We need a tracked firefighting robot with a water cannon, for brigades that won't send crews into fuel depots, tunnels and warehouses. It tows two charged hoses to the fire, and the operator aims by radio and camera. The pump is on the truck: expect 10 bar at the couplings, and I want 40 L/s with 8 bar left at the nozzle. The hoses need the male half of an 80 mm Machino snap coupling. The outlet thread is 2.5-7.5 NH to NFPA 1963, and the nozzle must also carry a 2 kg clip-on foam tube. Proof pressure is 16 bar. Aim at least 40° to each side and from 10° below level to 70° up, with jet or fog chosen on the run. It must not tip over behind its own jet, and it has to stand the heat close in.

It must pass an 850 mm doorway with the nozzle ahead, measure no more than 1.15 m over the tracks so it can turn on landings, and stay under 450 kg for the tail lift. Belly clearance is 80 mm standing. It drives at 1.2 m/s and pulls 2 kN steadily. Our chargers are 48 V. Plan on 3.6 kW at full work, for 25 minutes. Crews must be able to drag it out with 5 kN, and it needs a stop button that works even if the software hangs. Hull, controls and camera are IP65. Vapour sites will want a flameproof hull later, so make its joints and shaft gaps at least 25 mm long now.

We'll build 200 a year, and each should cost us under €30,000. We have the usual special-vehicle shop with machining, sheet metal, welding, paint, electrical assembly and a test pond. Outside we use foundries, forges, plastics and rubber moulders, extruders, heat treaters and board makers.

**Design reasoning**

**What the jet does to a narrow machine**

At 8 bar water leaves at √(2 × 800,000 / 1,000) = 40 m/s, so 40 L/s pushes back with 1.6 kN. That load shapes the machine more than driving does.

I settle on 742 mm over the side plates' caps. This leaves 54 mm a side in the doorway for someone steering by camera. The road wheels bear on the belts out to 307 mm from the centre line, so it tips about there. To the side, the worst aim is 45° round and 15° down, with the jet's line 672 mm up at the elevation axis. Then 1,093 N pushes sideways and 414 N lifts: 1,093 × 0.672 + 414 × 0.399 = 900 N m. The estimated 405 kg resists with 405 × 9.81 × 0.307 = 1,220 N m, a factor of 1.36 on level ground, before the suspension leans. Straight ahead and 15° down, it tips back about the idlers: 1,545 × 0.672 + 414 × 0.824 = 1,379 N m, so the weight must act more than 0.35 m ahead of them.

So weight is useful here. The hull's two 20 mm steel sides weigh about 59 kg. In aluminium they would save 39 kg and cut the factor to 1.22. I keep mild steel, which is also cheap and easy to weld. The 20 mm gives the M16 studs for wheels and rollers a full diameter of thread; their holes go right through, so they are sealed.

**Two drives inside 300 mm**

Wheels would drop between hoses and rubble, so rubber tracks carry the weight over 696 mm of ground. Each track needs 1 kN at a pitch-line radius of 76.4 mm, or 76 N m. Turning on the spot at a friction of 0.6 needs 0.6 × 3,973 × 0.696 / 4 = 415 N m, which is 59 N m at each sprocket. Tracks stretched to the 1.15 m limit would raise that to about 70 N m, so I stop at 1,022 mm.

A 1.5 kW servo motor gives 4.8 N m. Through 20:1 at 92% that is 88 N m, or 2.3 kN from both tracks, and twice that for seconds. At 3,000 rpm the sprocket turns 2.5 times a second, which is 1.2 m/s.

Motors in line with their sprockets are simplest, but two of them are 396 mm end to end. Even a robot 850 mm wide would leave only 408 mm inside, with no room for reducers. Right-angle gearboxes take 2 × 138 = 276 mm and let the motors lie lengthwise. A 40 mm shaft in two 6208 bearings carries each sprocket, so the gearbox sees little but torque. The sleeve round the shaft forms a gap 33 mm long and 0.1 mm wide, for the flameproof route.

The sprocket sits high at the bow, with its belt 74 mm off the floor, so it meets a kerb before the hull does. Behind it come three road wheels and a low idler, each on its own arm and coil-over strut. All springs use 6.5 mm wire, 36 mm across. The short rear ones reach 2.4 kN at the stop: 8 × 2,400 × 29.5 / (π × 6.5³) × 1.35, or about 885 MPa, which calls for shot-peened spring steel. The idler's arm rides on a slider with a jack bolt, for laying the track on and taking it up.

The belt is moulded round forged steel cores and an endless aramid ply. Arms and the sprocket's toothed star are laser-cut; wheels, pins and shafts are turned.

**Bringing the water back to the middle**

A barrel beside the slew axis is the shortest waterway. But an offset of only one joint's reach, 137 mm, gives 1,600 × 0.137 = 219 N m of slewing torque whenever the jet runs. I therefore take the pipe out to the right and back in a loop, so the jet's line crosses both axes. The motors then face only friction and weight. About 6 kg of nozzle and water at 0.28 m and the foam tube at half a metre come to some 26 N m.

A 24 V gearmotor of 3 N m through a 56:1 worm at 40% gives 67 N m, at 10.7°/s. A spur stage would need a brake, while this worm, at 4.8° of lead, holds by itself. Slew and elevation share the same housing, cover, worm and wheel, so one set of drawings serves both. Water pushes each joint apart with 72² × π/4 × 1.0 MPa = 4.1 kN. The recoil also loads the upper bearing sideways, most of all in the slew joint with the nozzle at its lowest. There 1,545 N crosses the axis 172 mm up, 143 mm above the lower bearing, and gives 1,545 × 143 / 29 = 7.6 kN. That is why it is the heavier 6915, over a 6815.

At 200 a year and €30,000, metal moulds for the waterway don't pay, so manifold, base, elbows and bend are sand-cast in A356 round cores. The straight run is stock stainless tube. Housings are milled and the nozzle is turned, both from 6061. The camera's thin shells are investment-cast.

The nozzle leaves a ring of 1,090 mm² round its baffle; filled to 94%, at 40 m/s, it passes about 41 L/s. A 400 N actuator slides the sleeve 16 mm between fog and jet. Six mist nozzles on a standpipe cool the robot with 36 L/min of the same water.

Rigid inlets would kink the hoses in a turn. Each inlet leg swivels in the manifold and has two pinned ball joints, each hinging 27° each way. A clapper shuts the inlet that has no hose.

**Power, and stopping it**

A 48 V, 40 Ah pack holds 1,920 Wh, which is 32 minutes at 3.6 kW. It sits behind a bulkhead, with drivers, contactor and control board on a tray ahead. A 100 A fuse and the main switch feed the contactor.

The stop button has two contacts and its own cable. They work two relays, either of which cuts the drivers' torque, the contactor and the monitor. The brakes then close and the worms hold, without software.

Every lead that leaves through a lid parts at a sealed M12 socket. The nozzle's lead runs in conduit, clipped to both elbows; the elevation motor's cable is clipped to the first. The camera pans on a slip ring, so it turns without end. Its steppers give 0.7 N m through 4:1 gears, against seal friction still to be measured.

**Putting it together**

Weld and paint the hull, then fit drives, arms and wheels, tracks and side plates. Battery and tray go in from above, and the lids close. Monitor, manifold, control box, camera box and camera follow. With the camera box off, six screws free the whole waterway with its pressure joints shut. The price of that layout is that both must come off to reach the battery, since both are screwed to the aft lid.

**Check against the brief**

- Flow: to be tested. At 14 m/s in the 60 mm bores one velocity head is 1 bar, so bends and joints may cost only about two. By handbook values the base's square turn takes about 0.8 bar, each elbow 0.3 and the return bend 0.4. That is 1.8 before friction, manifold and legs, so a shortfall is likely: the turn has to be rounded or the bores widened.
- Couplings: the male nose has an 81.5 mm lip, to be gauged against the Machino standard. Outlet thread: met, 77.9 mm with 7.5 threads to the inch.
- Proof at 16 bar: the pipe sees 1.6 × 68 / 8 = 14 MPa; castings to be tested.
- Aim: the joints turn ±45° and −15° to +80°. At the full 10 bar the recoil grows by a quarter and the side factor falls to 1.36 / 1.25 = 1.09, so how low the jet may point on level ground is to be checked once the centre of mass is measured. Turning, and changing between jet and fog, under full pressure: to be tested.
- Foam tube: the elevation torque is enough; its hold on the sliding sleeve is to be tested.
- Tipping: met to the side on level ground at the estimated 405 kg, factor 1.36 before the suspension leans; backwards, to be checked once the centre of mass is measured. Pressure must not pass 8 bar at the nozzle with a low jet, and a slope eats the margin. The monitor board therefore needs a tilt sensor, to raise the jet before the robot can tip, and as that goes at only 10.7°/s, the control board must let the drives only crawl while the jet is low. Neither is in the model yet, nor is anything that limits the pressure. The limits for both have still to be worked out for the full 10 bar and tested on a slope before release; the lowest aims will be lost there, which has still to be put to the buyer. Not sliding needs a friction of 0.43.
- Heat: to be tested under the mist, at a heat flux and time that the buyer must name.
- Width 742 mm and length over tracks 1,022 mm, or 1,034 with the tension fully taken up: met.
- Mass: 405 kg estimated, to be weighed.
- Belly: met under the hull, 100 mm standing. Just inside the tracks the struts' lower screws hang to 65 mm; if the 80 mm counts there too, they have to be raised. The side plates hang to about 30 mm outside the tracks and will touch rubble first.
- Speed: met, 1.2 m/s with the jet raised. Pull: the drives give 2.3 kN, so rolling drag may take only 0.3 kN and has to be measured; grip of 0.5 is needed, to be tested on wet floors.
- 48 V: met by the pack's rating; the chargers' end voltage has to be matched to its lithium-ion cells. Endurance: 32 minutes nominal, to be tested.
- Dragging out: to be pull-tested in the hull; the bought tow hook is rated 1 t. On level ground 5 kN is 1.26 times the weight, enough to skid it with the brakes shut.
- Stop: to be tested; the circuit needs no software.
- Radio and camera: fitted; their range in tunnels and warehouses is to be tested.
- IP65: to be tested.
- 25 mm joints: met for the lids and for the gaps round shafts and barrels, missed at the drive sleeves' flanges and at all threads through the walls. The drive shaft's gap is 33 mm, but the screws of its sleeve pass through the hull's side in 9 mm holes, with only 3.5 mm of flange outside them; this joint has still to be lengthened. A seal groove in the middle of the 36 mm rim would leave only 14.5 mm of joint on each side, so the cords lie close to the openings, with at least 25.5 mm of flat steel outside their grooves and no bolt hole nearer to them than 11 mm. The main switch's flange overlaps its hole by only 9 mm, the driving camera's by 7 mm and the tow hook's collar by 6 mm. Sleeves welded inside the walls, bored with them and kept free of paint, therefore make these gaps 26, 25.5 and 26 mm long and 0.1 mm wide. Fittings, studs and screws that are threaded through the walls and lids have only 8 to 16.5 mm of thread; they need longer threads in welded sleeves, unless the buyer lets threads follow their own rule. The switch's own spindle is its maker's, who must be asked for its gap.
- Cost: not costed. Sand castings, twin swivels, flat plate and stock tube serve it.
- Volume of 200 a year: the chosen processes suit it.

design.py (build123d, millimetres) builds the pieces and their assembly, and ends with product, the parts list, where each made piece names the folder of its shop programs. Part 1 of 6:

FILE: design.py
"""Tracked firefighting robot: sprung rubber tracks, a worm-driven water monitor, twin hose inlets and a ball camera. +y is forward."""
import functools
import math
from collections import defaultdict, namedtuple
from contextlib import contextmanager

from build123d import *


# ---- Hull: side view as (y, z)
HULL_W, SIDE_T, PLATE_T = 340, 20, 10  # the thicknesses
HULL_X, ROOM_X = HULL_W / 2, HULL_W / 2 - SIDE_T
KNEE_Y, RIM_Z, FLOOR_Z, DECK_SLOPE = 20, 366, 100, 10
BOW_Y, NOSE_Y = 450, 478
HULL = [(KNEE_Y, RIM_Z), (-259, RIM_Z), (-366, 225), (-332, FLOOR_Z), (454, FLOOR_Z), (NOSE_Y, 124), (NOSE_Y, 262),  # the bow keeps behind the tracks
        (BOW_Y, RIM_Z - (BOW_Y - KNEE_Y) * math.tan(math.radians(DECK_SLOPE)))]
STERN, COUNTER, FLOOR, CHIN, BOW, BROW = range(1, 7)  # the plate that starts at that corner
DECK_X, AFT_LEN, FORE_LEN = 186, 280, 440
RIM_T, LID_T, RIM_BEND = 8, 8, 10
GASKET_SHEET, GASKET_T = 1.2, 1  # a flat gasket, free and squeezed
SEAL_CORD, SEAL_GROOVE, SEAL_DEPTH, SEAL_OUT = 5, 7, 3.4, 5  # the lids close metal to metal over a sponge cord, with 25 of unbroken joint outside its groove
DECK_T = RIM_T + LID_T
DECK_Z = RIM_Z + DECK_T
LID_SCREW_X, HATCH_X = 178, 150
AFT_SCREWS = [(s * LID_SCREW_X, y) for s in (-1, 1) for y in (-270, -147, -16)]
FORE_SCREWS = [(s * LID_SCREW_X, y) for s in (-1, 1) for y in (16, 154, 292, 430)]
AFT_HATCH, FORE_HATCH, FUSE_HATCH = (-HATCH_X, HATCH_X, -246, -36), (-HATCH_X, HATCH_X, 36, 405), (60, 132, 56, 152)
FUSE_LAP, FUSE_LID_SCREWS = 34, [(x, y) for x in (47, 145) for y in (42, 166)]
BULKHEAD_PORTS = [(-95, 325), (0, 325), (95, 325), (10, 277), (76, 277)]
BREATHER_AT = (385, 269)
HOOK_AT, HOOK_COLLAR = 22, 28
HOOK_D, HOOK_SHANK = 16, 52
HOOK_BORE, HOOK_SLEEVE, EYE_BORE, EYE_SLEEVE, SWITCH_BORE, SWITCH_SLEEVE = 16.2, 16, 22.2, 14, 41.2, 16  # sleeves inside the walls make the gaps round hook, driving camera and main switch 25 long
HOOK = [(2, 0, 4, 20, 19), (14, 2, 16, 18, 15), (28, 8, 28, 19, 14), (45, 16, 14, 22, 14), (62, 15, -23, 24, 15), (74, 4, -59, 23, 16), (78, -11, -89, 20, 15), (75, -24, -116, 16, 12),
        (68, -33, -140, 12, 9), (58, -38, -160, 7, 6.6)]  # along its centre line: out from the plate, up, heading, and the section's depth and width
LATCH_AT, LATCH_ANGLE, LATCH_LEN, LATCH_W, LATCH_T, LATCH_PIN, LATCH_OPEN = (20, -10), -32.3, 45, 11, 1, 3, 41
LAMPS_AT, EYE_AT, EYE_SCREWS = [(112, 105), (112, -105)], (112, 0), [(0, -24), (0, 24)]  # on the upright bow plate, so that they look level

# ---- Running gear: (y, z), and distances from the centre plane
TRACK_X, TRACK_W, BELT_T, TREAD_H, CORD = 267, 150, 12, 10, 7
CORD_W, CORD_T = 140, 2  # the ply of cords
CORE_LEN, CORE_W, CORE_T, CORE_CROWN, CORE_BACK = 130, 32, 4.2, 2, 6.2  # a steel core at each pitch; its back lies so deep in the belt
TRACK_PITCH, TRACK_PHASE = 60, 27
LUG_W, LUG_H, LUG_ROOT, LUG_TIP, LUG_GAP = 37, 20, 32, 10, 40
HORN_T, HORN_COVER = 6.5, 2  # a core's two horns are the lug's cheeks; the rubber stands so far beyond their edges
SPROCKET_AT, SPROCKET_TEETH, SPROCKET_R = (413, 165), 8, 69.4  # for a belt of 37 pitches
IDLER_R, WHEEL_R, ROLLER_R, WHEEL_W, ROLLER_W = 82, 52, 36, 84, 80
WHEEL_BEARING, ROLLER_BEARING, HUB_FACE, HUB_SEAL_W = 11, 23, 33, 7  # from a wheel's middle: the bearings' shoulders, and the face with its seal or cap
IDLER_AT = (-414, IDLER_R + BELT_T + TREAD_H)
IDLER_HOLE_D, IDLER_HOLE_PCD, IDLER_HOLES = 24, 88, 6
WHEEL_Z = WHEEL_R + BELT_T + TREAD_H
ROLLER_AT, ROLLER_SPAN = (-62, 277), 225
ARM_LEN, ARM_X, ARM_T = 110, 208, 15
BOSS_D, BOSS_LEN, BUSH_FROM, BUSH_TO, BUSH_LEN, BUSH_FLANGE, PIVOT_WASHER_T, PIVOT_PLAY = 40, 94, 5, 81, 22, 2, 2, 0.2  # an arm's pivot
BOSS_MIDDLE = (BUSH_FROM + BUSH_TO) / 2
STATIONS = [(IDLER_AT, 15, 1), ((-145, WHEEL_Z), 28, 1), ((104, WHEEL_Z), 152, -1), ((282, WHEEL_Z), 152, -1)]  # axle, way to its pivot, trailing or leading
STRUT_X, EYE_W, EYE_D = 189, 12, 12
SPRING_D, SPRING_WIRE, SPRING_FROM, SPRING_HEAD, BUMP_RUBBER = 36, 6.5, 46, 16, 3  # the spring's seats lie so far from the eyes; the stroke ends on the rubber
RING_T, DAMPER_LUG = 7, 20  # the preload ring, and the flat end of the body below its thread
Strut = namedtuple("Strut", "length stroke angle coils preload sag")  # angle: to the arm; sag: the stroke that the robot's weight takes up
REAR_STRUT = Strut(120, 14, 32, 4.4, 0.9, 1.3)  # 161 N/mm: 2.4 kN and 880 MPa (Wahl) at the stop, after 22 of the wheel's travel
FRONT_STRUT = Strut(190, 22, 39, 10, 7.2, 4.6)  # 71 N/mm: 2.1 kN and 760 MPa (Wahl) at the stop, after 24 of the wheel's travel
STRUTS = [REAR_STRUT, REAR_STRUT, FRONT_STRUT, FRONT_STRUT]
PIN_CLIP_X, AXLE_FROM, STUD_LEN = ARM_X + BUSH_TO + PIVOT_PLAY + PIVOT_WASHER_T, STRUT_X + EYE_W / 2, SIDE_T - 0.5
SKIRT_X, SKIRT_T = 353, 10
SKIRT = [(-98, 362, 30), (-445, 172, 110), (-392, 30, 45), (285, 36, 80), (420, 110, 60), (424, 232, 16)]
POSTS_AT = [(-150, 230), (90, 230)]
SLIDER_T, SLIDER_SCREWS, JACK_Y, JACK_Z, JACK_LEN = 20, [(-225, 122), (-284, 166), (-184, 166)], -300, 215, 70
SLIDER_SLACK, SLIDER_TAKE_UP = 24, 12  # forward frees 47 of track, to lift its lugs over the idler; aft takes up 23
BLOCK_Y, BLOCK_SEAT, BLOCK_SCREWS = -240, 11, [(0, -14), (0, 14)]
SLEEVE_PCD, SPROCKET_PCD = 112, 78
DRIVE_BEARING_X, DRIVE_SPACER, HUB_X, SHAFT_FROM, SHAFT_TO = 184, 12, 244, 106, 291
GEARBOX_W, GEARBOX_LEN, MOTOR_W, MOTOR_LEN = 100, 138, 100, 198

# ---- Electrics in the hull
BATTERY, BATTERY_Y, BATTERY_POLES = (240, 190, 170), -125, [(76, 78), (10, 78)]
TIE_RODS = [(s * 134, t * 50) for s in (-1, 1) for t in (-1, 1)]
PAD_T, SHELF_T = 3, 5
TIE_ROD_LEN = BATTERY[2] + 2 * PAD_T - 1  # squeezes the pads
SHELF_Z = FLOOR_Z + PLATE_T + TIE_ROD_LEN
RADIO, RADIOS_AT = (56, 70, 22), [(-62, -20), (62, -20)]
LEDGE_Z, LEDGE_T, TRAY_Y, TRAY_T = 213, 8, 204, 4
TRAY_Z = LEDGE_Z + LEDGE_T + TRAY_T
TRAY_SCREWS = [(s * 138, t * 100) for s in (-1, 1) for t in (-1, 1)]
DRIVER, DRIVERS_AT = (70, 100, 34), [(-95, 80), (95, 80)]
CONVERTER, CONVERTER_AT = (58, 50, 28), (-92, -105)
CONTACTOR, CONTACTOR_AT = (50, 36, 45), (0, -80)
FUSE, FUSE_AT = (56, 22, 35), (92, -120)
MINUS_BAR, MINUS_BAR_AT = (80, 12, 35), (0, -127)
TAP_FUSES, TAP_FUSES_AT = (60, 22, 22), (96, -74)
RESISTOR, RESISTORS_AT = (60, 20, 16), [(-112, 165), (112, 165)]
STUDS = {"Contactor": (-16, 16), "Fuse holder": (-16, 16), "Minus bar": (-30, -10, 10, 30), "Precharge fuses": (-22, -2)}
LOOM_TIE = (42, -84)
CONTROL_BOARD, CONTROL_AT, BOARD_T, STANDOFF = (104, 140), (0, 60), 1.6, 8

# ---- Camera box, beacons, whips, monitor control box
BOX_W, BOX_L, BOX_H, BOX_Y, BOX_T, BOX_TOP_T = 250, 200, 224, -117, 2, 6
PANEL_T, PANEL_H, PANEL_SCREWS = 1.5, 169, [(113, 11), (113, 162), (50, 162)]
REAR_SCREWS = [(s * x, z) for s in (-1, 1) for x, z in PANEL_SCREWS]
CLINCH = {4: (5.4, 7.9), 5: (6.4, 8.7)}  # shank and body of a self-clinching nut
RAIL, RAIL_SCREWS, RAIL_SIDE_SCREWS = 16, (-45, 45), (-65, 65)
BEACON_X, BEACON_Y, BEACON_Z, BEACON_D, BEACON_H, BEACON_STUD_Z, BEACON_SKIRT = 166, -122, 534, 46, 66, 44, 16
LENS_SEAL_D, LENS_SEAL_DEPTH = 42.4, 1.5  # the step in a beacon's rim for the O-ring under its lens
LEAD_PORT = (95, 55)  # in the box's front
FRONT_FLANGE, FRONT_SCREWS = 60, [(51, 63), (51, 128)]
AFT_SOCKETS, FORE_SOCKETS = [(-72, -150), (72, -150), (72, -195)], [(-80, 125), (-56, 150)]  # beacons and camera; monitor and stop button
SWITCH_AT, SWITCH_SCREWS, CHARGE_AT = (97, 118), [(s * 24, t * 24) for s in (-1, 1) for t in (-1, 1)], (97, 70)
STOP_AT = (86, 30)  # on top of the control box, clear of the monitor and in reach from both sides
WHIP_X, WHIP_Y = 137, -199
CASE_W, CASE_D, CASE_H, CASE_T, CASE_LIP = 220, 92, 200, 2, 22
FOAM_SHEET, FOAM_T = 3, 2  # the lid's gasket, free and squeezed
CASE_AT, CASE_LEAN = (-48, 34, 522), 6
CASE_SHELF, CASE_WEB, CASE_SHELF_T = (8, 76), (8, 56), 6
CASE_SCREWS = [(s * 101, z) for s in (-1, 1) for z in (13, CASE_H - 13)]
CASE_GLANDS, CASE_INLETS = [(-80, 165), (-10, 165), (80, 100)], [(-44, 30), (-18, 34)]
CASE_FEET = [(s * 40, y) for s in (-1, 1) for y in (18, 64)]
MONITOR_BOARD, MONITOR_BOARD_AT = (140, 90), (-20, 80)

# ---- Waterway
PIPE_Z, PIPE_D, BORE, PIPE_WALL = 468, 76, 64, 4
PIPE_FROM, PIPE_TO, FLANGE_D, FLANGE_T, FLANGE_PCD = -221, 179, 124, 10, 102
MANIFOLD_THREAD, FLANGE_WASHER_T = 14.5, 1.6
SADDLE_Y, SADDLE_T, SADDLE_SCREWS = -60, 5, [(-52, -30), (52, -30)]
FORK_Y, FORK_ANGLE, BRANCH_LEN, GAUGE_AT, GAUGE_Z = -272, 27, 98, (0, -45), 46
SPIGOT_LEN, SPIGOT_SEAL, RETAINER_IN, MANIFOLD_BORE = 29, 23.5, 12, 68
THRUST_D, THRUST_BORE, THRUST_W, SPIGOT_STEP = 73.9, 63.2, 11, 20
GUSSET_X, GUSSET_Z, HINGE_TOP = 53, 34, 40
CLAPPER_D, CLAPPER_T, FACING_T, HINGE_FOOT = 62, 8, 2, -26
CLAPPER_SHUT = BRANCH_LEN - SPIGOT_LEN - FACING_T - CLAPPER_T / 2
CLAPPER_ARM, HINGE_AT = CLAPPER_SHUT * math.tan(math.radians(FORK_ANGLE)), (0, -CLAPPER_SHUT / math.cos(math.radians(FORK_ANGLE)))
SOCKET_LEN, KNUCKLE_LEN, BALL_R, NECK_R, RIM_PAST, BALL_SWING, PIVOT_FLAT = 82, 67, 42, 34, 8, 27, 52.5
PIVOT_BOSS_H = 7
LEG_ROLL, COLLAR_ROLL = {-1: 63, 1: 36}, {-1: 15, 1: 55}
NUT_END, COLLAR_LEN, RELEASE_TRAVEL = 68, 45, 5
SLEW_Y, SLEW_Z, ELEVATION_Z, LOOP, BEND_R = 280, 535, 672, 130, 60
SLEW, ELEVATION, NOZZLE_ROLL = 10, 62, -14
SLEW_RANGE, ELEVATION_RANGE, STOP_R, STOP_LUG_Z, STOP_LUG_R, STOP_CLEAR = (-45, 45), (-15, 80), 56, 86, 9, 16
JOINT_REACH = ELEVATION_Z - SLEW_Z
RISER_END, LOOP_X, SPRAY_X, BARREL = 66, 160, 110, 126
FOOT_D, FOOT_T, SEAT_D, DRAIN_Z = 180, 12, 149, 370
FOOT_LAND, FOOT_SCREWS = 50, [(s * 60, t * 48) for s in (-1, 1) for t in (-1, 1)]  # the screws' seats are milled flat beyond the land
FOOT_BOSS_D, FOOT_BOSS_TOP, FOOT_THREAD = 18, LID_T - 0.3, 17
PILOT_D, PILOT_LEN, FACE_SEAL_D, FACE_SEAL_DEPTH = 80, 6, 88, 2.3  # a swivel's pilot in its flange, and the step round it for an O-ring
HOUSING_X, HOUSING_H, HOUSING_TURN, COVER_T, WORM_Z = 64, 70, 60, 10, 42
WATER_SEAL_Z, WEEP_Z, GREASE_SEAL_Z, LOWER_BEARING_Z, UPPER_BEARING_Z, SHOULDER_Z, WEATHER_SEAL_Z = 5, 10, 14.5, 24, 50, 66, 75.5  # up a swivel's spigot
COVER_TOP, WORM_CAP_T, NIPPLE_AT = HOUSING_H + COVER_T, 8, (0, -74)
WELD_SPIGOT, WELD_BEVEL = 4, 4
WHEEL_D, WHEEL_FACE, WHEEL_HUB, THROAT_R = 117.4, 14, 16, 10
GEARMOTOR_PILOT, TONGUE = 3, 5.9
JOINT_SCREWS = [(s * x, y) for s in (-1, 1) for x, y in ((52, -44), (38, 56))]
WORM_SCREWS = [(s * 16, t * 20) for s in (-1, 1) for t in (-1, 1)]
WORM_M, WORM_PD, WHEEL_TEETH, WORM_Y, WORM_BACKLASH = 2, 24, 56, -68.2, 0.1
LEAD_ANGLE = math.degrees(math.asin(WORM_M / WORM_PD))
WORM_LEAD = math.pi * WORM_M / math.cos(math.radians(LEAD_ANGLE))
NOZZLE_LEN, SLEEVE_FROM, SLEEVE_TRAVEL, FOG_TEETH, BUMPER_RIBS = 240, 135, 16, 36, 18
GRIP_FLUTES, KNOB_FLUTES, CROWN_FLUTES, VANE_SPOKES = 16, 6, 12, (0, 120, 240)
ACTUATOR_R, ACTUATOR_SCREWS, SADDLE_FLAT, LUG_Z = 84, [(-8, 60), (8, 60)], 46, 160
LUG_SEAT, LUG_SIZE, LUG_SCREWS = 54, (26, 14, 38), [(-8, 0), (8, 0)]
HOSE_D, HOSE_PITCH, HOSE_LEN, HOSE_NECK, HOSE_RELIEF = 77.9, 25.4 / 7.5, 25, 73, 6  # the outlet's fire hose thread, NFPA 1963 2.5-7.5 NH
TAIL_FROM, TAIL_TO, TAIL_D, NOZZLE_NUT_LEN = HOSE_LEN + 2, 51, 68, 35
TAIL_NOSE_D, TAIL_END, TAIL_SEAL_Z, TAIL_NOTCHES, TAIL_NOTCH = 65.5, 59, 54.5, 6, (66, 8, 3.5)
NOZZLE_BORE, NOZZLE_LIP, NOZZLE_SEAT_R = 56, 70, 20  # the bore rounds out to its lip, so that the water fills the gap at the baffle
SLEEVE_SEAL_Z = 202  # 17 inside the sleeve's plain bore at the end of its stroke

# ---- Camera: heights above the box
PAN, TILT, TILT_RANGE = 7, -6, (-20, 90)
EARS = [(s * 68, t * 68) for s in (-1, 1) for t in (-1, 1)]
MOUNT_T, BASE_Z, EAR_T, BASE_TOP, SEAM_Z, TILT_Z = 3, 27, 9, 85, 118, 226
MOUNT_GLAND, DAMPER_SQUEEZE = (-38, -37.5), 3
GLOBE_R, GLOBE_X, CHEEK_X, SPLIT_Y, FACE_Y, FACE_R = 98.5, 76.5, 78, 28, 100, 60
GEAR_M, GEAR_TEETH, PINION_TEETH, GEAR_W, GEAR_BACKLASH = 1, 72, 18, 6, 0.1
GEAR_SPAN = GEAR_M * (GEAR_TEETH + PINION_TEETH) / 2
DECK_POSTS, PAN_DECK_Z = [(18, -62), (18, 62), (-68, 0)], 42
DECK_DOWELS, STEPPER_SEAT = [(40, -55), (40, 55)], 22.05  # these hold the gears' centres
PAN_SEAL_W, TILT_SEAL_W = 5, 4
PAN_GEAR_Z, GEAR_HUB_R, GEAR_SCREW_Z, PAN_NUT_T, NUT_RECESS = 49, 23, 9.5, 6, (39, 5)
PAN_NUT_Z = PAN_GEAR_Z + NUT_RECESS[1] - PAN_NUT_T
PAN_SEAT = 36.98  # 37 N7 for the pan bearings
COLLAR_TOP = BASE_TOP + PAN_SEAL_W
BOWL_FLOOR = COLLAR_TOP + 7
WEIGHT_D, WEIGHT_T, WEIGHT_Y = 76, 12, 84
TILT_HOME = (16, 28)  # in the left cheek: when the ball is level, its magnet gives the sensor 11 mT through both walls
NEMA17 = [(s * 15.5, t * 15.5) for s in (-1, 1) for t in (-1, 1)]
CAMERA_BOARD, CAMERA_BOARD_X, MAGNET_R = (48, 84), -38, 26
HATCH_Y, HATCH_Z, HATCH_SCREWS = 83.5, 61, [(s * 10, t * 10) for s in (-1, 1) for t in (-1, 1)]
BOWL_SCREW_Z, BOWL_TURN, SHAFT_TURN = SEAM_Z - 9, 48, 145
YOKE_FOOT, CRADLE_Z, CRADLE_R, CRADLE_EDGE = SEAM_Z - 14, 122, 74, 1  # the U between the cheeks dips almost to the seam
COVER_X, COVER_W, COVER_H, COVER_DROP, COVER_WALL, COVER_SEAT = CHEEK_X + 4, 100, 136, 18, 2.5, 2  # the covers lie flush in the cheeks; their middles are so far below the tilt axis
COVER_SCREWS = [(y, z - COVER_DROP) for s in (-1, 1) for y, z in ((0, s * 62), (-44, s * 22), (44, s * 22))]
COVER_CROWN, COVER_HUB = 97.5, 25  # a faint flat runs down each cover, and widens over the tilt axis
CABLE_WINDOW = (7, 22, -77, -67)  # from the cradle into the cheek
GLOBE_SCREWS, CHASSIS_SCREWS = [polar(85, angle) for angle in (37, 90, 143, 217, 323)], [(0, -68), (0, 68)]
LAMP_R, BIG_LAMPS, SMALL_LAMPS = 44, (-16, 16, 164, 196), (45, 66, 114, 135, 222, 241, 260, 280, 299, 318)
WIPER_AT, WIPER_SWEEP = (0, 42), 75

# ---- Plugs: their nets in pin order
PINS = {
    "supply": "+24V GND", "CAN": "CANH CANL GND", "driver": "CANH CANL GND SAFE1 SAFE2", "encoder": "ENCODER_5V GND DATA+ DATA-",
    "stop": "+24V_STOP STOP1 STOP2 GND", "coil": "SAFE2 COIL CLOSED GND", "precharge": "+48V_FUSED DRIVE_FUSED", "headlamp": "+24V_LAMPS HEADLAMP", "beacon": "+24V_BEACONS BEACON",
    "eye": "+24V_EYE GND VIDEO2", "data radio": "+24V_AUX GND RADIO_A RADIO_B", "video radio": "+24V_AUX GND VIDEO1 VIDEO2 GND",
    "monitor": "+24V_MONITOR GND CANH CANL", "pattern": "PATTERN1 PATTERN2",
    "slew": "SLEW1 SLEW2 +5V GND SLEW_CLOCK SLEW_DATA", "lift": "LIFT1 LIFT2 +5V GND LIFT_CLOCK LIFT_DATA",
    "camera": "+12V GND CAMERA_A CAMERA_B VIDEO1 GND", "pan": "PAN_A1 PAN_A2 PAN_B2 PAN_B1", "tilt": "TILT_A1 TILT_A2 TILT_B2 TILT_B1",
    "zoom": "+12V_BALL GND VIDEO1 ZOOM_TX", "lamp": "+12V_BALL LAMP", "wiper": "WIPER1 WIPER2", "home": "+12V_BALL GND TILT_HOME",
    "slip ring": "TILT_A1 TILT_A2 TILT_B2 TILT_B1 +12V_BALL GND VIDEO1 ZOOM_TX LAMP WIPER1 WIPER2 TILT_HOME",
}

PITCH = {2.5: 0.45, 3: 0.5, 4: 0.7, 5: 0.8, 6: 1, 8: 1.25, 10: 1.5, 12: 1.75, 16: 2, 24: 1.5}
CUT = Mode.SUBTRACT
X, Y, Z = Vector(1, 0, 0), Vector(0, 1, 0), Vector(0, 0, 1)
CENTRE = [(0, 0)]


# ======== Features

def polar(r, angle, about=(0, 0)):
    return about[0] + r * math.cos(math.radians(angle)), about[1] + r * math.sin(math.radians(angle))


def circle_of(d, count, start=0, about=(0, 0)):
    return [polar(d / 2, start + 360 * k / count, about) for k in range(count)]


def moved(points, by):
    return [(u + by[0], v + by[1]) for u, v in points]


def oblong(u0, u1, v0, v1, r=0):
    return [(u0, v0, r), (u1, v0, r), (u1, v1, r), (u0, v1, r)]


def centred(w, h, r=0):
    return oblong(-w / 2, w / 2, -h / 2, h / 2, r)


def facing(origin, z, x=None):
    return Plane(origin=origin, x_dir=x, z_dir=z)


def outline(points, plane=Plane.XY):
    """A sketch through corners (u, v) or (u, v, fillet); a bare number is the radius of an arc to the next corner."""
    with BuildSketch(plane) as sketch:
        with BuildLine():
            here, radius = points[0][:2], None
            for p in [*points[1:], points[0]]:
                if not isinstance(p, tuple):
                    radius = p
                    continue
                RadiusArc(here, p[:2], radius) if radius else Line(here, p[:2])
                here, radius = p[:2], None
        make_face()
        for p in points:
            if isinstance(p, tuple) and len(p) > 2 and p[2]:
                fillet(sketch.vertices().sort_by_distance((*p[:2], 0))[0], p[2])
    return sketch.sketch


def pad(points, z0, z1, plane=Plane.XY, mode=Mode.ADD):
    """Extrudes an outline from z0 to z1 above the plane."""
    extrude(outline(points, plane.offset(z0)), z1 - z0, dir=plane.z_dir, mode=mode)


def turned(points, plane=Plane.XY, mode=Mode.ADD):
    """Revolves a half section (radius, height) about the plane's normal."""
    section = facing(plane.origin, -plane.y_dir, plane.x_dir)
    revolve(outline(points, section), Axis(plane.origin, plane.z_dir), mode=mode)


def boss(d, z0, z1, points=CENTRE, plane=Plane.XY, mode=Mode.ADD):
    with BuildSketch(plane.offset(z0)) as sketch:
        with Locations(*points):
            Circle(d / 2)
    extrude(sketch.sketch, z1 - z0, dir=plane.z_dir, mode=mode)


def holes(d, z0, z1, points=CENTRE, plane=Plane.XY):
    boss(d, z0, z1, points, plane, CUT)


def tapped(m, mouth, end, points=CENTRE, plane=Plane.XY):
    """Blind tapped holes; the core hole runs three pitches further."""
    holes(m, mouth, end, points, plane)
    holes(m - PITCH[m], end, end + math.copysign(3 * PITCH[m], end - mouth), points, plane)


def drilled(d, mouth, end, plane=Plane.XY):
    """A blind hole with the drill's point."""
    turned([(0, mouth), (d / 2, mouth), (d / 2, end), (0, end + math.copysign(0.3 * d, end - mouth))], plane, CUT)


def lead_in(d, mouth, way, plane=Plane.XY, size=0.5):
    """Chamfers the mouth of a bore that opens that way along the plane's normal."""
    turned([(d / 2 - 1, mouth), (d / 2 + size, mouth), (d / 2 - 1, mouth - way * (size + 1))], plane, CUT)


def blend(r):
    """Fillets the crease that the last feature made."""
    fillet(edges(Select.NEW), r)


def slot(length, width, z0, z1, points=CENTRE, plane=Plane.XY, angle=0, mode=CUT):
    with BuildSketch(plane.offset(z0)) as sketch:
        with Locations(*points):
            SlotOverall(length, width, rotation=angle)
    extrude(sketch.sketch, z1 - z0, dir=plane.z_dir, mode=mode)


def flats(across, z0, z1, reach=60):
    for s in (-1, 1):
        pad(oblong(s * across / 2, s * (across / 2 + reach), -2 * reach, 2 * reach), z0, z1, mode=CUT)


def folded(line, t, r):
    """The section of sheet t thick that lies left of a line, with inside radius r at each bend."""
    p = [Vector(*q) for q in line]
    ways = [(b - a).normalized() for a, b in zip(p, p[1:])]
    near, far = [], []
    for q, a, b in zip(p, [ways[0], *ways], [*ways, ways[-1]]):
        turn, shift = a.cross(b).Z, Z.cross(a + b) * (t / (1 + a.dot(b)))
        near.append((q.X, q.Y, (r + t * (turn > 0)) * (abs(turn) > 1e-9)))
        far.append((q.X + shift.X, q.Y + shift.Y, (r + t * (turn < 0)) * (abs(turn) > 1e-9)))
    return near + far[::-1]


def gear_face(module, teeth, backlash, helix=0, tip=None):
    """Involute teeth of 20 degrees, with a tooth on +x."""
    slant = math.cos(math.radians(helix))
    pitch_r, pressure = module * teeth / slant / 2, math.atan(math.tan(math.radians(20)) / slant)
    base, root, tip = pitch_r * math.cos(pressure), pitch_r - 1.25 * module, tip or pitch_r + module

    def half(r):
        a = math.acos(min(base / r, 1))
        return math.degrees(math.pi / 2 / teeth - backlash / 2 / pitch_r + math.tan(pressure) - pressure - math.tan(a) + a)

    low, edges = max(base, root), []
    for k in range(teeth):
        mid = 360 * k / teeth
        for s in (-1, 1):
            edges.append(Edge.make_three_point_arc(*(polar(r, mid + s * half(r)) for r in (low, (low + tip) / 2, tip))))
            if low > root:
                edges.append(Edge.make_line(polar(root, mid + s * half(low)), polar(low, mid + s * half(low))))
        edges.append(Edge.make_line(polar(tip, mid - half(tip)), polar(tip, mid + half(tip))))
        edges.append(Edge.make_line(polar(root, mid + half(low)), polar(root, mid + 360 / teeth - half(low))))
    return Face(Wire(edges))


def ring(outer, inner, length):
    with BuildPart() as p:
        boss(outer, 0, length)
        holes(inner, 0, length)
    return p.part


def unit_ears(size):
    """The two fixing holes of a boxed electrical unit."""
    return [(0, s * (size[1] / 2 + 6)) for s in (-1, 1)]


def port(kind, at, out=Z, row=X):
    return kind, facing(at, out, row)


def sockets(unit):
    """Cuts the mouths of a bought unit's sockets."""
    for kind, plane in PORTS.get(unit, {}).values():
        series, _, ways = kind.rpartition(" ")
        if series:
            pitch, rim, height, depth = {"JST XH": (2.5, 2.3, 5.7, 5), "JST PH": (2, 1.8, 4.5, 4.5), "JST GH": (1.25, 1.2, 4.2, 3), "JST VH": (3.96, 0, 8.5, 7)}[series]
            pad(centred(pitch * int(ways) + rim + 0.3, height + 0.3), -depth, 0, plane, CUT)
        elif kind in POWER_PLUGS:
            width, height, depth, pin, places = POWER_PLUGS[kind]
            pad(centred(width + 0.3, height + 0.3), -depth, 0, plane, CUT)
            boss(pin, -depth, -0.5, [(x, 0) for x in places], plane)
        elif kind == "SMA":
            boss(6.35, -4, 0, plane=plane)


def board_holes(size):
    return [(s * (size[0] / 2 - 4.5), t * (size[1] / 2 - 4.5)) for s in (-1, 1) for t in (-1, 1)]


# ======== Sockets, terminals and leads of the bought units

POWER_PLUGS = {"XT90": (21, 10, 10, 4.5, (-5.5, 5.5)), "XT60": (15.5, 8.2, 8, 3.5, (-3.6, 3.6))}
FITTING_DEPTH, FITTING_FLANGE, OUTLET_R, OUTLET_Z = 24, 4, 27, 96
SOCKET_DEPTH, SOCKET_H = 11, 14
ACTUATOR_PLUG = facing((ACTUATOR_R - 8, -44, 92), -Y, X)
PORTS = {
    "Battery": {name: port(kind, (x, 78, BATTERY[2])) for name, kind, x in (("charge", "XT60", -25), ("CAN", "JST XH 3", -75))},
    "Servo driver": {name: port(kind, (x, y, DRIVER[2])) for name, kind, x, y in (("supply", "XT90", -12, -14), ("control", "JST XH 5", 22, -14), ("motor", "screw", -20, -38),
                                                                                   ("brake", "JST XH 2", 2, -38), ("encoder", "JST XH 4", 22, -38))}
                    | {"resistor": port("JST VH 2", (0, DRIVER[1] / 2, 24), Y)},
    "Brake resistor": {"lead": port("lead", (0, 5, RESISTOR[2]))},
    "Precharge fuses": {"out": port("JST VH 2", (20, 0, TAP_FUSES[2]))},
    "Drive motor": {name: port("lead", (42, y, MOTOR_LEN - 11), X, Y) for name, y in (("power", 7), ("encoder", -18))},
    "Converter": {"in": port("XT90", (0, -12, CONVERTER[2])), "out": port("JST VH 2", (21, CONVERTER[1] / 2, 15), Y)},
    "Contactor": {"coil": port("JST XH 4", (12, CONTACTOR[1] / 2, 32), Y)},
    **{unit: {"link": port(kind, (0, RADIO[1] / 2, 13), Y), "aerial": port("SMA", (s * (RADIO[0] / 2 + 4), -15, 11), X * s, Y)}
       for unit, kind, s in (("Data radio", "JST XH 4", -1), ("Video radio", "JST XH 5", 1))},
    **dict.fromkeys(("Data whip", "Video whip"), {"aerial": port("SMA", (0, 0, -20), -Z)}),
    **dict.fromkeys(("Headlamp", "Driving camera", "Charging socket"), {"lead": port("lead", (0, 0, -FITTING_DEPTH), -Z)}),
    "Stop button": {"lead": port("screw", (0, 0, -FITTING_DEPTH), -Z)},
    **{unit: {"lead": port("lead", (0, 0, -SOCKET_DEPTH), -Z), "plug": port(kind, (0, 0, SOCKET_H))}
       for unit, kind in (("Deck socket", "M12 4"), ("Camera socket", "M12 8"), ("Power socket", "M12 power 4"))},
    "Main switch": {name: port("screw", (x, 0, -FITTING_DEPTH), -Z) for name, x in (("in", 10), ("out", -10))},
    "Beacon lamp": {"lead": port("JST XH 2", (0, 0, 0), -Z)},
    "Gearmotor": {"lead": port("lead", (0, OUTLET_R, OUTLET_Z), -Z)},
    "Actuator": {"lead": ("lead", ACTUATOR_PLUG)},
    "Stepper": {"lead": port("JST PH 4", (0, 21, -27), Y)},
    "Slip ring": {"lead": port("lead", (0, 0, -28), -Z, Y)},
    "Slip ring rotor": {"lead": port("lead", (0, 0, 14), Z, Y)},
    "Zoom block": {"lead": port("JST GH 4", (0, 29, 40), Y)},
    "Wiper motor": {"lead": port("solder", (0, 0, -30), -Z)},
    "Home sensor": {"lead": port("lead", (0, 1.5, 0.75), Y)},
}


# ======== Hull

AFT = Plane((0, KNEE_Y, RIM_Z))
FORE = facing(AFT.origin, (0, *polar(1, 90 - DECK_SLOPE)), X)
PIVOTS = [polar(ARM_LEN, angle, axle) for axle, angle, hand in STATIONS]
STRUT_TOPS = [polar(strut.length - strut.sag, angle + hand * strut.angle, axle) for (axle, angle, hand), strut in zip(STATIONS, STRUTS)]


def hull_edge(k):
    return Vector(0, *HULL[(k + 1) % len(HULL)]) - Vector(0, *HULL[k])


def hull_plane(k):
    """On the outside of a hull plate: x along it, z into the hull."""
    return facing((0, *HULL[k]), X.cross(hull_edge(k)), hull_edge(k))


def hull_bevels(k):
    """The plates meet in mitres; those under the deck are cut level with it."""
    before, after = (hull_edge(i).get_angle(hull_edge(i + 1)) for i in (k - 1, k))
    return before - 90 if k == STERN else before / 2, after - 90 if k == BROW else after / 2


def hull_plate(k):
    first, last = (PLATE_T * math.tan(math.radians(a)) for a in hull_bevels(k))
    length = hull_edge(k).length
    pad([(0, 0), (length, 0), (length - last, PLATE_T), (first, PLATE_T)], -ROOM_X, ROOM_X, Plane.XZ)


def make_stern_plate():
    with BuildPart() as p:
        hull_plate(STERN)
    return p.part


def make_counter_plate():
    with BuildPart() as p:
        hull_plate(COUNTER)
        holes(HOOK_BORE, 0, PLATE_T, [(HOOK_AT, 0)])
    return p.part


def make_floor_plate():
    with BuildPart() as p:
        hull_plate(FLOOR)
        holes(8, 0, PLATE_T, [(BATTERY_Y + y - HULL[FLOOR][0], x) for x, y in TIE_RODS])
    return p.part


def make_chin_plate():
    with BuildPart() as p:
        hull_plate(CHIN)
    return p.part


def make_bow_plate():
    with BuildPart() as p:
        hull_plate(BOW)
        holes(24, 0, PLATE_T, LAMPS_AT)  # M24 x 1.5
        holes(EYE_BORE, 0, PLATE_T, [EYE_AT])
        holes(4, 0, PLATE_T, moved(EYE_SCREWS, EYE_AT))
    return p.part


def make_brow_plate():
    with BuildPart() as p:
        hull_plate(BROW)
    return p.part


def make_hull_side():
    with BuildPart() as p:
        pad([(*HULL[0], RIM_BEND), *HULL[1:]], 0, SIDE_T)
        holes(70, 0, SIDE_T, [SPROCKET_AT])
        holes(9, 0, SIDE_T, circle_of(SLEEVE_PCD, 4, 45, SPROCKET_AT))
        holes(16, 0, SIDE_T, [*PIVOTS[1:], *POSTS_AT, *ROLLERS, *STRUT_TOPS[1:]])
        holes(10, 0, SIDE_T, SLIDER_SCREWS)
        holes(8, 0, SIDE_T, [BREATHER_AT, *moved(BLOCK_SCREWS, (BLOCK_Y, JACK_Z))])
    return p.part


def make_bulkhead():  # parts the battery from the motors
    with BuildPart() as p:
        pad(oblong(-ROOM_X, ROOM_X, FLOOR_Z + PLATE_T, RIM_Z - 0.5), 0, PLATE_T)
        holes(40, 0, PLATE_T, BULKHEAD_PORTS)
    return p.part


def make_tray_ledge():
    with BuildPart() as p:
        pad(oblong(-10, ROOM_X - TRAY_SCREWS[-1][0], -110, 110), 0, LEDGE_T)
        holes(5, 0, LEDGE_T, [(0, y) for x, y in TRAY_SCREWS[:2]])
    return p.part


RIM_LINE = [(-AFT_LEN, 0), (0, 0), polar(FORE_LEN, -DECK_SLOPE)]


def make_deck_rim():
    slope = Plane.XY.rotated((-DECK_SLOPE, 0, 0))
    with BuildPart() as p:
        pad(folded(RIM_LINE, RIM_T, RIM_BEND), -DECK_X, DECK_X, Plane.YZ)
        for plane, hatch, screws in ((Plane.XY, AFT_HATCH, AFT_SCREWS), (slope, FORE_HATCH, FORE_SCREWS)):
            pad(oblong(*hatch, 10), 0, RIM_T, plane, CUT)
            holes(6, 0, RIM_T, screws, plane)
    return p.part


def around(hatch, out):
    x0, x1, y0, y1 = hatch
    return oblong(x0 - out, x1 + out, y0 - out, y1 + out, 10 + out)


def cord_groove(hatch):
    outer, inner = (outline(around(hatch, SEAL_OUT + s * SEAL_GROOVE / 2)) for s in (1, -1))
    extrude(outer - inner, SEAL_DEPTH, dir=Z, mode=CUT)


def make_seal_cord(hatch):
    with BuildPart() as p:
        path = outline(around(hatch, SEAL_OUT)).wire()
        with BuildSketch(facing(path @ 0, path % 0)) as section:
            Circle(SEAL_CORD / 2)
        sweep(section.sketch, path)
    return p.part


RAIL_X = BOX_W / 2 - BOX_T - RAIL / 2
FOOT_ALONG = (SLEW_Y - KNEE_Y) / math.cos(math.radians(DECK_SLOPE)) - DECK_T * math.tan(math.radians(DECK_SLOPE))


def make_aft_lid():
    with BuildPart() as p:
        pad(oblong(-DECK_X, DECK_X, -AFT_LEN, 0, 2), 0, LID_T)
        cord_groove(AFT_HATCH)
        holes(6.6, 0, LID_T, AFT_SCREWS)
        holes(6, 0, LID_T, [(s * RAIL_X, BOX_Y - KNEE_Y + y) for s in (-1, 1) for y in RAIL_SCREWS])
        holes(8, 0, LID_T, moved(SADDLE_SCREWS, (0, SADDLE_Y - KNEE_Y)))
        holes(12, 0, LID_T, [(s * WHIP_X, WHIP_Y - KNEE_Y) for s in (-1, 1)])
        holes(16, 0, LID_T, AFT_SOCKETS)  # M16 x 1.5
    return p.part


def make_fore_lid():
    with BuildPart() as p:
        pad(oblong(-DECK_X, DECK_X, 0, FORE_LEN, 2), 0, LID_T)
        cord_groove(FORE_HATCH)
        pad(around(FUSE_HATCH, 0), 0, LID_T, mode=CUT)
        holes(6, 0, LID_T, FUSE_LID_SCREWS)
        holes(6.6, 0, LID_T, FORE_SCREWS)
        holes(FOOT_BOSS_D, 0, LID_T, moved(FOOT_SCREWS, (0, FOOT_ALONG)))
        holes(16, 0, LID_T, FORE_SOCKETS)  # M16 x 1.5
    return p.part


def make_foot_boss():  # seal-welded under the fore lid: its blind thread takes a screw of the monitor's foot and leaves no way into the hull
    r, top = FOOT_BOSS_D / 2 - 0.05, FOOT_BOSS_TOP
    with BuildPart() as p:
        turned([(0, -20), (12, -20), (13, -19), (13, 0), (r, 0), (r, top - 0.5), (r - 0.5, top), (0, top)])
        tapped(10, top, top - FOOT_THREAD)
    return p.part


def make_fuse_lid():  # carries the main switch and the charging socket, and opens over the fuses
    with BuildPart() as p:
        pad(around(FUSE_HATCH, FUSE_LAP), 0, LID_T)
        cord_groove(FUSE_HATCH)
        holes(6.6, 0, LID_T, FUSE_LID_SCREWS)
        holes(SWITCH_BORE, 0, LID_T, [SWITCH_AT])
        holes(24, 0, LID_T, [CHARGE_AT])  # M24 x 1.5
        holes(4, 0, LID_T, moved(SWITCH_SCREWS, SWITCH_AT))
    return p.part


def make_hook_sleeve():  # this and the next two are welded inside a wall and bored with it
    return ring(30, HOOK_BORE, HOOK_SLEEVE)


def make_eye_sleeve():
    return ring(32, EYE_BORE, EYE_SLEEVE)


def make_switch_sleeve():
    return ring(50, SWITCH_BORE, SWITCH_SLEEVE)


def make_tow_hook():  # deepest where it bends most: 300 MPa under 5 kN, in steel that yields at 750
    with BuildPart() as p:
        for x, y, heading, depth, width in HOOK:
            with BuildSketch(facing((x, y, 0), (*polar(1, heading), 0), (*polar(1, heading + 90), 0))):
                Ellipse(depth / 2, width / 2)
        loft()
        with Locations((x, y)):
            Sphere(depth / 2 + 0.2)
        r, collar = HOOK_D / 2, HOOK_COLLAR / 2
        turned([(0, -HOOK_SHANK), (r - 1.5, -HOOK_SHANK), (r, 1.5 - HOOK_SHANK), (r, 0), (collar, 0), (collar, 3, 1.5), (r, 9), (0, 9)], Plane.YZ)
        lug = LATCH_W / 2 - LATCH_T - 0.2
        slot(19, 7, -lug, lug, [polar(6, 110, LATCH_AT)], angle=110, mode=Mode.ADD)
        boss(LATCH_PIN, -LATCH_W / 2 - 0.5, LATCH_W / 2 + 0.5, [LATCH_AT])
    return p.part


def make_hook_latch():  # its spring, which isn't drawn, shuts it against the inside of the tip
    half, web = LATCH_W / 2, [(-3, -5), (LATCH_LEN - 12, -5), (LATCH_LEN, 0)]
    with BuildPart() as p:
        pad([*web, (LATCH_LEN, 2), (16, 4, 20), (-3, 3, 2.5)], -half, half)
        pad([*moved(web, (0, LATCH_T)), (LATCH_LEN, 9), (-3, 9)], LATCH_T - half, half - LATCH_T, mode=CUT)
        holes(LATCH_PIN + 0.1, -half, half)
    return p.part


# ======== Tracks

BELT_WHEELS = [(IDLER_AT, IDLER_R), (STATIONS[-1][0], WHEEL_R), (SPROCKET_AT, SPROCKET_R), (ROLLER_AT, ROLLER_R)]


def run_normal(k):
    """The angle of the outward normal of the straight run that leaves wheel k."""
    (a, ra), (b, rb) = BELT_WHEELS[k % 4], BELT_WHEELS[(k + 1) % 4]
    return math.degrees(math.atan2(b[1] - a[1], b[0] - a[0]) - math.acos((ra - rb) / math.dist(a, b)))


def belt_line(out):
    points = []
    for k, (centre, r) in enumerate(BELT_WHEELS):
        points += [polar(r + out, run_normal(k - 1), centre), -(r + out), polar(r + out, run_normal(k), centre)]
    return points


def belt_stations():
    """For each pitch along the cords: the point on the belt's inside, and the angle of its outward normal."""
    spans = []
    for k, (centre, r) in enumerate(BELT_WHEELS):
        onward, wrap = run_normal(k), (run_normal(k) - run_normal(k - 1)) % 360
        following, next_r = BELT_WHEELS[(k + 1) % 4]
        spans.append((math.radians(wrap) * (r + CORD), math.dist(polar(r, onward, centre), polar(next_r, onward, following)), wrap))
    length = sum(arc + run for arc, run, wrap in spans)
    count, stations = round(length / TRACK_PITCH), []
    for n in range(count):
        s = TRACK_PHASE + n * length / count
        for k, ((centre, r), (arc, run, wrap)) in enumerate(zip(BELT_WHEELS, spans)):
            if 0 <= s < arc + run:
                angle = run_normal(k - 1) + wrap * min(s / arc, 1)
                stations.append((polar(max(s - arc, 0), angle + 90, polar(r, angle, centre)), angle))
            s -= arc + run
    return stations


ROLLERS = [ROLLER_AT, polar(ROLLER_SPAN, run_normal(2) - 90, ROLLER_AT)]
SPROCKET_TURN = min(belt_stations(), key=lambda station: math.dist(station[0], polar(SPROCKET_R, 0, SPROCKET_AT)))[1]


def make_track_cords():  # an endless ply that carries the pull; it is stretched over the cores' backs, which hold it on the pitch line, and has 5 of rubber at each edge
    with BuildPart() as p:
        pad(belt_line(CORD + CORD_T / 2), -CORD_W / 2, CORD_W / 2)
        pad(belt_line(CORD - CORD_T / 2), -CORD_W / 2, CORD_W / 2, mode=CUT)
    return p.part


CORE_SEATS = [facing((*polar(CORE_BACK, angle, point), 0), (*polar(-1, angle), 0), Z) for point, angle in belt_stations()]


@functools.cache
def make_track_core():  # its wings are bonded into the belt; its horns hold the lug upright, and their bare outer faces run in the wheels' grooves
    half = [(CORE_LEN / 2, CORE_W / 4, 4), (LUG_GAP / 2 + 5, CORE_W / 2, 0), (-LUG_GAP / 2 - 5, CORE_W / 2, 0), (-CORE_LEN / 2, CORE_W / 4, 4)]
    wings, top = half + [(-x, -y, r) for x, y, r in half], CORE_BACK + LUG_H - HORN_COVER
    with BuildPart() as horn:
        for foot, tip, plane, mode in ((HORN_T, 3, Plane.XZ, Mode.ADD), (LUG_ROOT - 2 * HORN_COVER, LUG_TIP - HORN_COVER, Plane.YZ, Mode.INTERSECT)):
            pad([(-foot / 2, CORE_T), (foot / 2, CORE_T), (tip / 2, top), (-tip / 2, top)], -CORE_W, CORE_W, plane, mode)
    with BuildPart() as p:
        for way, height in ((Z, CORE_T - CORE_CROWN), (-Z, CORE_CROWN)):
            extrude(outline(wings, facing(Z * CORE_CROWN, way, X)), height, taper=7)
        for s in (-1, 1):
            pad([(s * 3, 0), (s * CORE_W / 2, 0), (s * CORE_W / 2, CORE_CROWN)], -CORE_LEN, CORE_LEN, Plane.YZ, CUT)  # the ply bends over its back
            add(horn.part.moved(Pos(s * (LUG_W - HORN_T) / 2, 0)))
        fillet([edge for wire in p.faces().filter_by(lambda face: face.inner_wires())[0].inner_wires() for edge in wire.edges()], 1.5)
    return p.part


def make_track():  # the lugs are of 85 Shore A, bonded on three sides over 1,400 mm2: 0.5 MPa of shear at the drive's peak
    crown, root, edge, stagger = BELT_T + TREAD_H, BELT_T - 5, TRACK_W / 2, 4
    with BuildPart() as cleat:  # x outward, y along the belt: two staggered bars and the centre pad
        for s in (-1, 1):
            pad(moved([(root, -10), (crown, -5), (crown, 5), (root, 10)], (0, -s * stagger)), 0, s * edge)
            pad([(crown, s * (edge - 16)), (crown, s * edge), (BELT_T + 2, s * edge)], -20, 20, Plane.XZ, CUT)
        pad([(root, -17), (crown, -13), (crown, 13), (root, 17)], -14, 14)
        pad([(1, -LUG_ROOT / 2), (0, -LUG_ROOT / 2), (-LUG_H, -LUG_TIP / 2, 3), (-LUG_H, LUG_TIP / 2, 3), (0, LUG_ROOT / 2), (1, LUG_ROOT / 2)], -(LUG_W - HORN_T) / 2, (LUG_W - HORN_T) / 2)
    with BuildPart() as p:
        pad(belt_line(BELT_T), -edge, edge)
        pad(belt_line(0), -edge, edge, mode=CUT)
        with Locations(*(Location(point, angle) for point, angle in belt_stations())):
            add(cleat.part)
        add(make_track_cords(), mode=CUT)
        with Locations(*CORE_SEATS):
            add(make_track_core(), mode=CUT)
    return p.part


def make_side_plate():
    with BuildPart() as p:
        pad(SKIRT, 0, SKIRT_T)
        holes(11, 0, SKIRT_T, [*POSTS_AT, PIVOTS[-1]])
    return p.part


def make_plate_cap():
    with BuildPart() as p:
        turned([(0, -22), (4, -22), (5, -21), (5, -4), (4, -4), (4, 0), (24, 0), (24, 7), (23, 8), (0, 8)])
        holes(4.2, 0, 8, circle_of(30, 2))  # for a pin spanner
    return p.part


def stud_end(m):
    """The half section of a stud that screws into the hull's side, with its relief."""
    r, relief = m / 2, 2 * PITCH[m] - 1
    return [(0, -STUD_LEN), (r - 1, -STUD_LEN), (r, 1 - STUD_LEN), (r, -relief), (r - 1.2, -relief), (r - 1.2, 0)]


def clip_groove(d, z):
    """The groove for a DIN 471 ring that begins at z."""
    bottom, width = {15: (14.3, 1.1), 20: (19, 1.3), 25: (23.9, 1.3), 75: (72, 2.65)}[d]
    return [(d / 2, z), (bottom / 2, z), (bottom / 2, z + width), (d / 2, z + width)]


def make_plate_post():
    length = SKIRT_X - HULL_X
    with BuildPart() as p:
        turned([*stud_end(16), (14, 0), (14, length - 1), (13, length), (0, length)])
        flats(24, length - 14, length)
        tapped(10, length, length - 18)
    return p.part


def arm_pin(root_x, end_x):
    """The seal runs on its collar, whose face takes the arm's inward thrust."""
    shoulder, collar, end = ARM_X - 1 - root_x, ARM_X + BUSH_FROM - PIVOT_PLAY - root_x, end_x - root_x
    turned([*stud_end(16), (15, 0), (15, shoulder), (12.5, shoulder), (12.5, collar - 0.5), (12.2, collar), (10, collar), *clip_groove(20, PIN_CLIP_X - root_x), (10, end - 1), (9, end), (0, end)])
    flats(27, shoulder - 12, shoulder)


def make_arm_pin():
    with BuildPart() as p:
        arm_pin(HULL_X, PIN_CLIP_X + 5)
    return p.part


def make_idler_pin():
    with BuildPart() as p:
        arm_pin(HULL_X + SLIDER_T, PIN_CLIP_X + 5)
    return p.part


def make_front_pin():  # runs on to carry the side plate
    with BuildPart() as p:
        arm_pin(HULL_X, SKIRT_X)
        tapped(10, SKIRT_X - HULL_X, SKIRT_X - HULL_X - 18)
    return p.part


def make_swing_arm():
    lean = math.degrees(math.acos((26 - 18) / ARM_LEN))
    with BuildPart() as p:  # pivot at the origin
        pad([polar(18, -lean, (ARM_LEN, 0)), -18, polar(18, lean, (ARM_LEN, 0)), polar(26, lean), -26, (-26, 0), -26, polar(26, -lean)], 0, ARM_T)
        holes(BOSS_D - 1.7, 0, ARM_T)
        holes(20, 0, ARM_T, [(ARM_LEN, 0)])
    return p.part

def make_arm_boss():  # its bushes lie on both sides of the wheel's plane, with grease between them and a seal or cap at each end
    r, first, last = BOSS_D / 2, BUSH_FROM + BUSH_FLANGE, BUSH_TO - BUSH_FLANGE
    with BuildPart() as p:
        turned([(16.5, 0), (r - 1.5, 0), (r - 1, 0.5), (r - 1, ARM_T), (r, ARM_T), (r, BOSS_LEN - 0.5), (r - 0.5, BOSS_LEN), (16.5, BOSS_LEN), (16, BOSS_LEN - 0.5), (16, last), (12, last),
                (12, first), (16, first), (16, 0.5)])
        holes(6, 0, r, [(0, BOSS_MIDDLE)], Plane.YZ)
    return p.part


def make_arm_bush():
    with BuildPart() as p:  # 0.07 tight in the boss, which closes its bore to 0.08 over the pin; the flange takes the side load
        turned([(10.5, 0), (15, 0), (15, BUSH_FLANGE), (12.035, BUSH_FLANGE), (12.035, BUSH_LEN - 1), (11.6, BUSH_LEN), (10.5, BUSH_LEN), (10.07, BUSH_LEN - 0.5), (10.07, 0.5)])
    return p.part


def make_wheel_axle():
    span = 2 * (WHEEL_BEARING + BEARINGS["6204"][2])
    seat, collar = TRACK_X - span / 2 - AXLE_FROM, ARM_X + ARM_T - AXLE_FROM
    with BuildPart() as p:  # its collar is welded to the arm, and the hub's seal runs on it
        turned([(0, 0), (9, 0), (9, 10), (9.95, 11), (9.95, collar), (14, collar), (14, seat - 1), (13.5, seat), (10, seat), *clip_groove(20, seat + span),
                (10, seat + span + 4), (9, seat + span + 5), (0, seat + span + 5)])
        tapped(10, 0, 19)
    return p.part


def wheel_half(r, w, way):
    """The half section on one side of the groove for the lugs: a dished rim, and the seat for a 6204 bearing and its seal or cap, 47 N7."""
    g = LUG_GAP / 2
    return [(u, way * z) for u, z in [(r - LUG_H - 2, g), (r, g), (r, w - 2), (r - 2, w), (r - 9, w), (r - 15, HUB_FACE), (24, HUB_FACE), (23.49, HUB_FACE - 0.5),
                                      (23.49, WHEEL_BEARING), (20, WHEEL_BEARING)]][::way]


def make_road_wheel():
    with BuildPart() as p:
        turned(wheel_half(WHEEL_R, WHEEL_W / 2, 1) + wheel_half(WHEEL_R, WHEEL_W / 2, -1))
    return p.part


def make_idler_wheel():
    with BuildPart() as p:
        turned(wheel_half(IDLER_R, TRACK_W / 2 - 6, 1) + wheel_half(IDLER_R, WHEEL_W / 2, -1))
        holes(IDLER_HOLE_D, -HUB_FACE, HUB_FACE, circle_of(IDLER_HOLE_PCD, IDLER_HOLES, 20))
    return p.part


def make_top_roller():
    w, g = ROLLER_W / 2, LUG_GAP / 2
    half = [(ROLLER_R - LUG_H - 1.5, g), (ROLLER_R, g), (ROLLER_R, w - 2), (ROLLER_R - 2, w), (16.5, w), (15.99, w - 0.5), (15.99, ROLLER_BEARING), (11, ROLLER_BEARING)]  # 32 N7
    with BuildPart() as p:
        turned(half + [(r, -z) for r, z in reversed(half)])
    return p.part


def make_roller_axle():
    span = 2 * (ROLLER_BEARING + BEARINGS["6002"][2])
    seat = TRACK_X - span / 2 - HULL_X
    with BuildPart() as p:
        turned([*stud_end(16), (15, 0), (15, 18), (10, 18), (10, seat - 1), (9.5, seat), (7.5, seat), *clip_groove(15, seat + span), (7.5, seat + span + 3), (6.5, seat + span + 4),
                (0, seat + span + 4)])
        flats(27, 6, 18)
    return p.part


EYE_SEAT = STRUT_X - EYE_W / 2 - HULL_X


def eye_pin():
    """The half section of the pin in a strut's upper eye, with M10 for its nut."""
    r, end = EYE_D / 2 - 0.03, EYE_SEAT + EYE_W
    return [(r, EYE_SEAT), (r, end), (4, end), (4, end + 2.5), (5, end + 2.5), (5, end + 13), (4, end + 14), (0, end + 14)]


def make_strut_stud():
    with BuildPart() as p:
        turned([*stud_end(16), (12, 0), (12, EYE_SEAT), *eye_pin()])
        flats(21, 3, EYE_SEAT)
    return p.part


def make_slider_stud():  # plug-welded into the slider's ear
    with BuildPart() as p:
        turned([(0, 2), (6.5, 2), (6.95, 2.5), (6.95, EYE_SEAT), *eye_pin()])
    return p.part


def arm_range(strut):
    """The arm's droop and bump in degrees, from where it stands under the robot's weight."""
    base = math.dist((ARM_LEN, 0), polar(strut.length - strut.sag, strut.angle))
    rest, *ends = (math.degrees(math.acos((ARM_LEN ** 2 + base ** 2 - (strut.length - used) ** 2) / (2 * ARM_LEN * base))) for used in (strut.sag, 0, strut.stroke))
    return [rest - end for end in ends]


def damper_top(strut):
    return strut.length - SPRING_HEAD - BUMP_RUBBER - strut.stroke


def make_damper_body(strut):
    top = damper_top(strut)
    with BuildPart() as p:  # lower eye at the origin; the piston stays 5 off the bottom
        turned([(0, -9.3), -9.3, (9.3, 0), (9.3, DAMPER_LUG + 3), (10, DAMPER_LUG + 4), (10, SPRING_FROM + 8), (9.3, SPRING_FROM + 9), (9.3, top), (0, top)])
        flats(EYE_W - 0.4, -10, DAMPER_LUG)
        holes(EYE_D, -EYE_W, EYE_W, plane=Plane.YZ)
        holes(15, top - 14 - strut.stroke, top - 4)
        holes(8.1, top - 4, top)
    return p.part
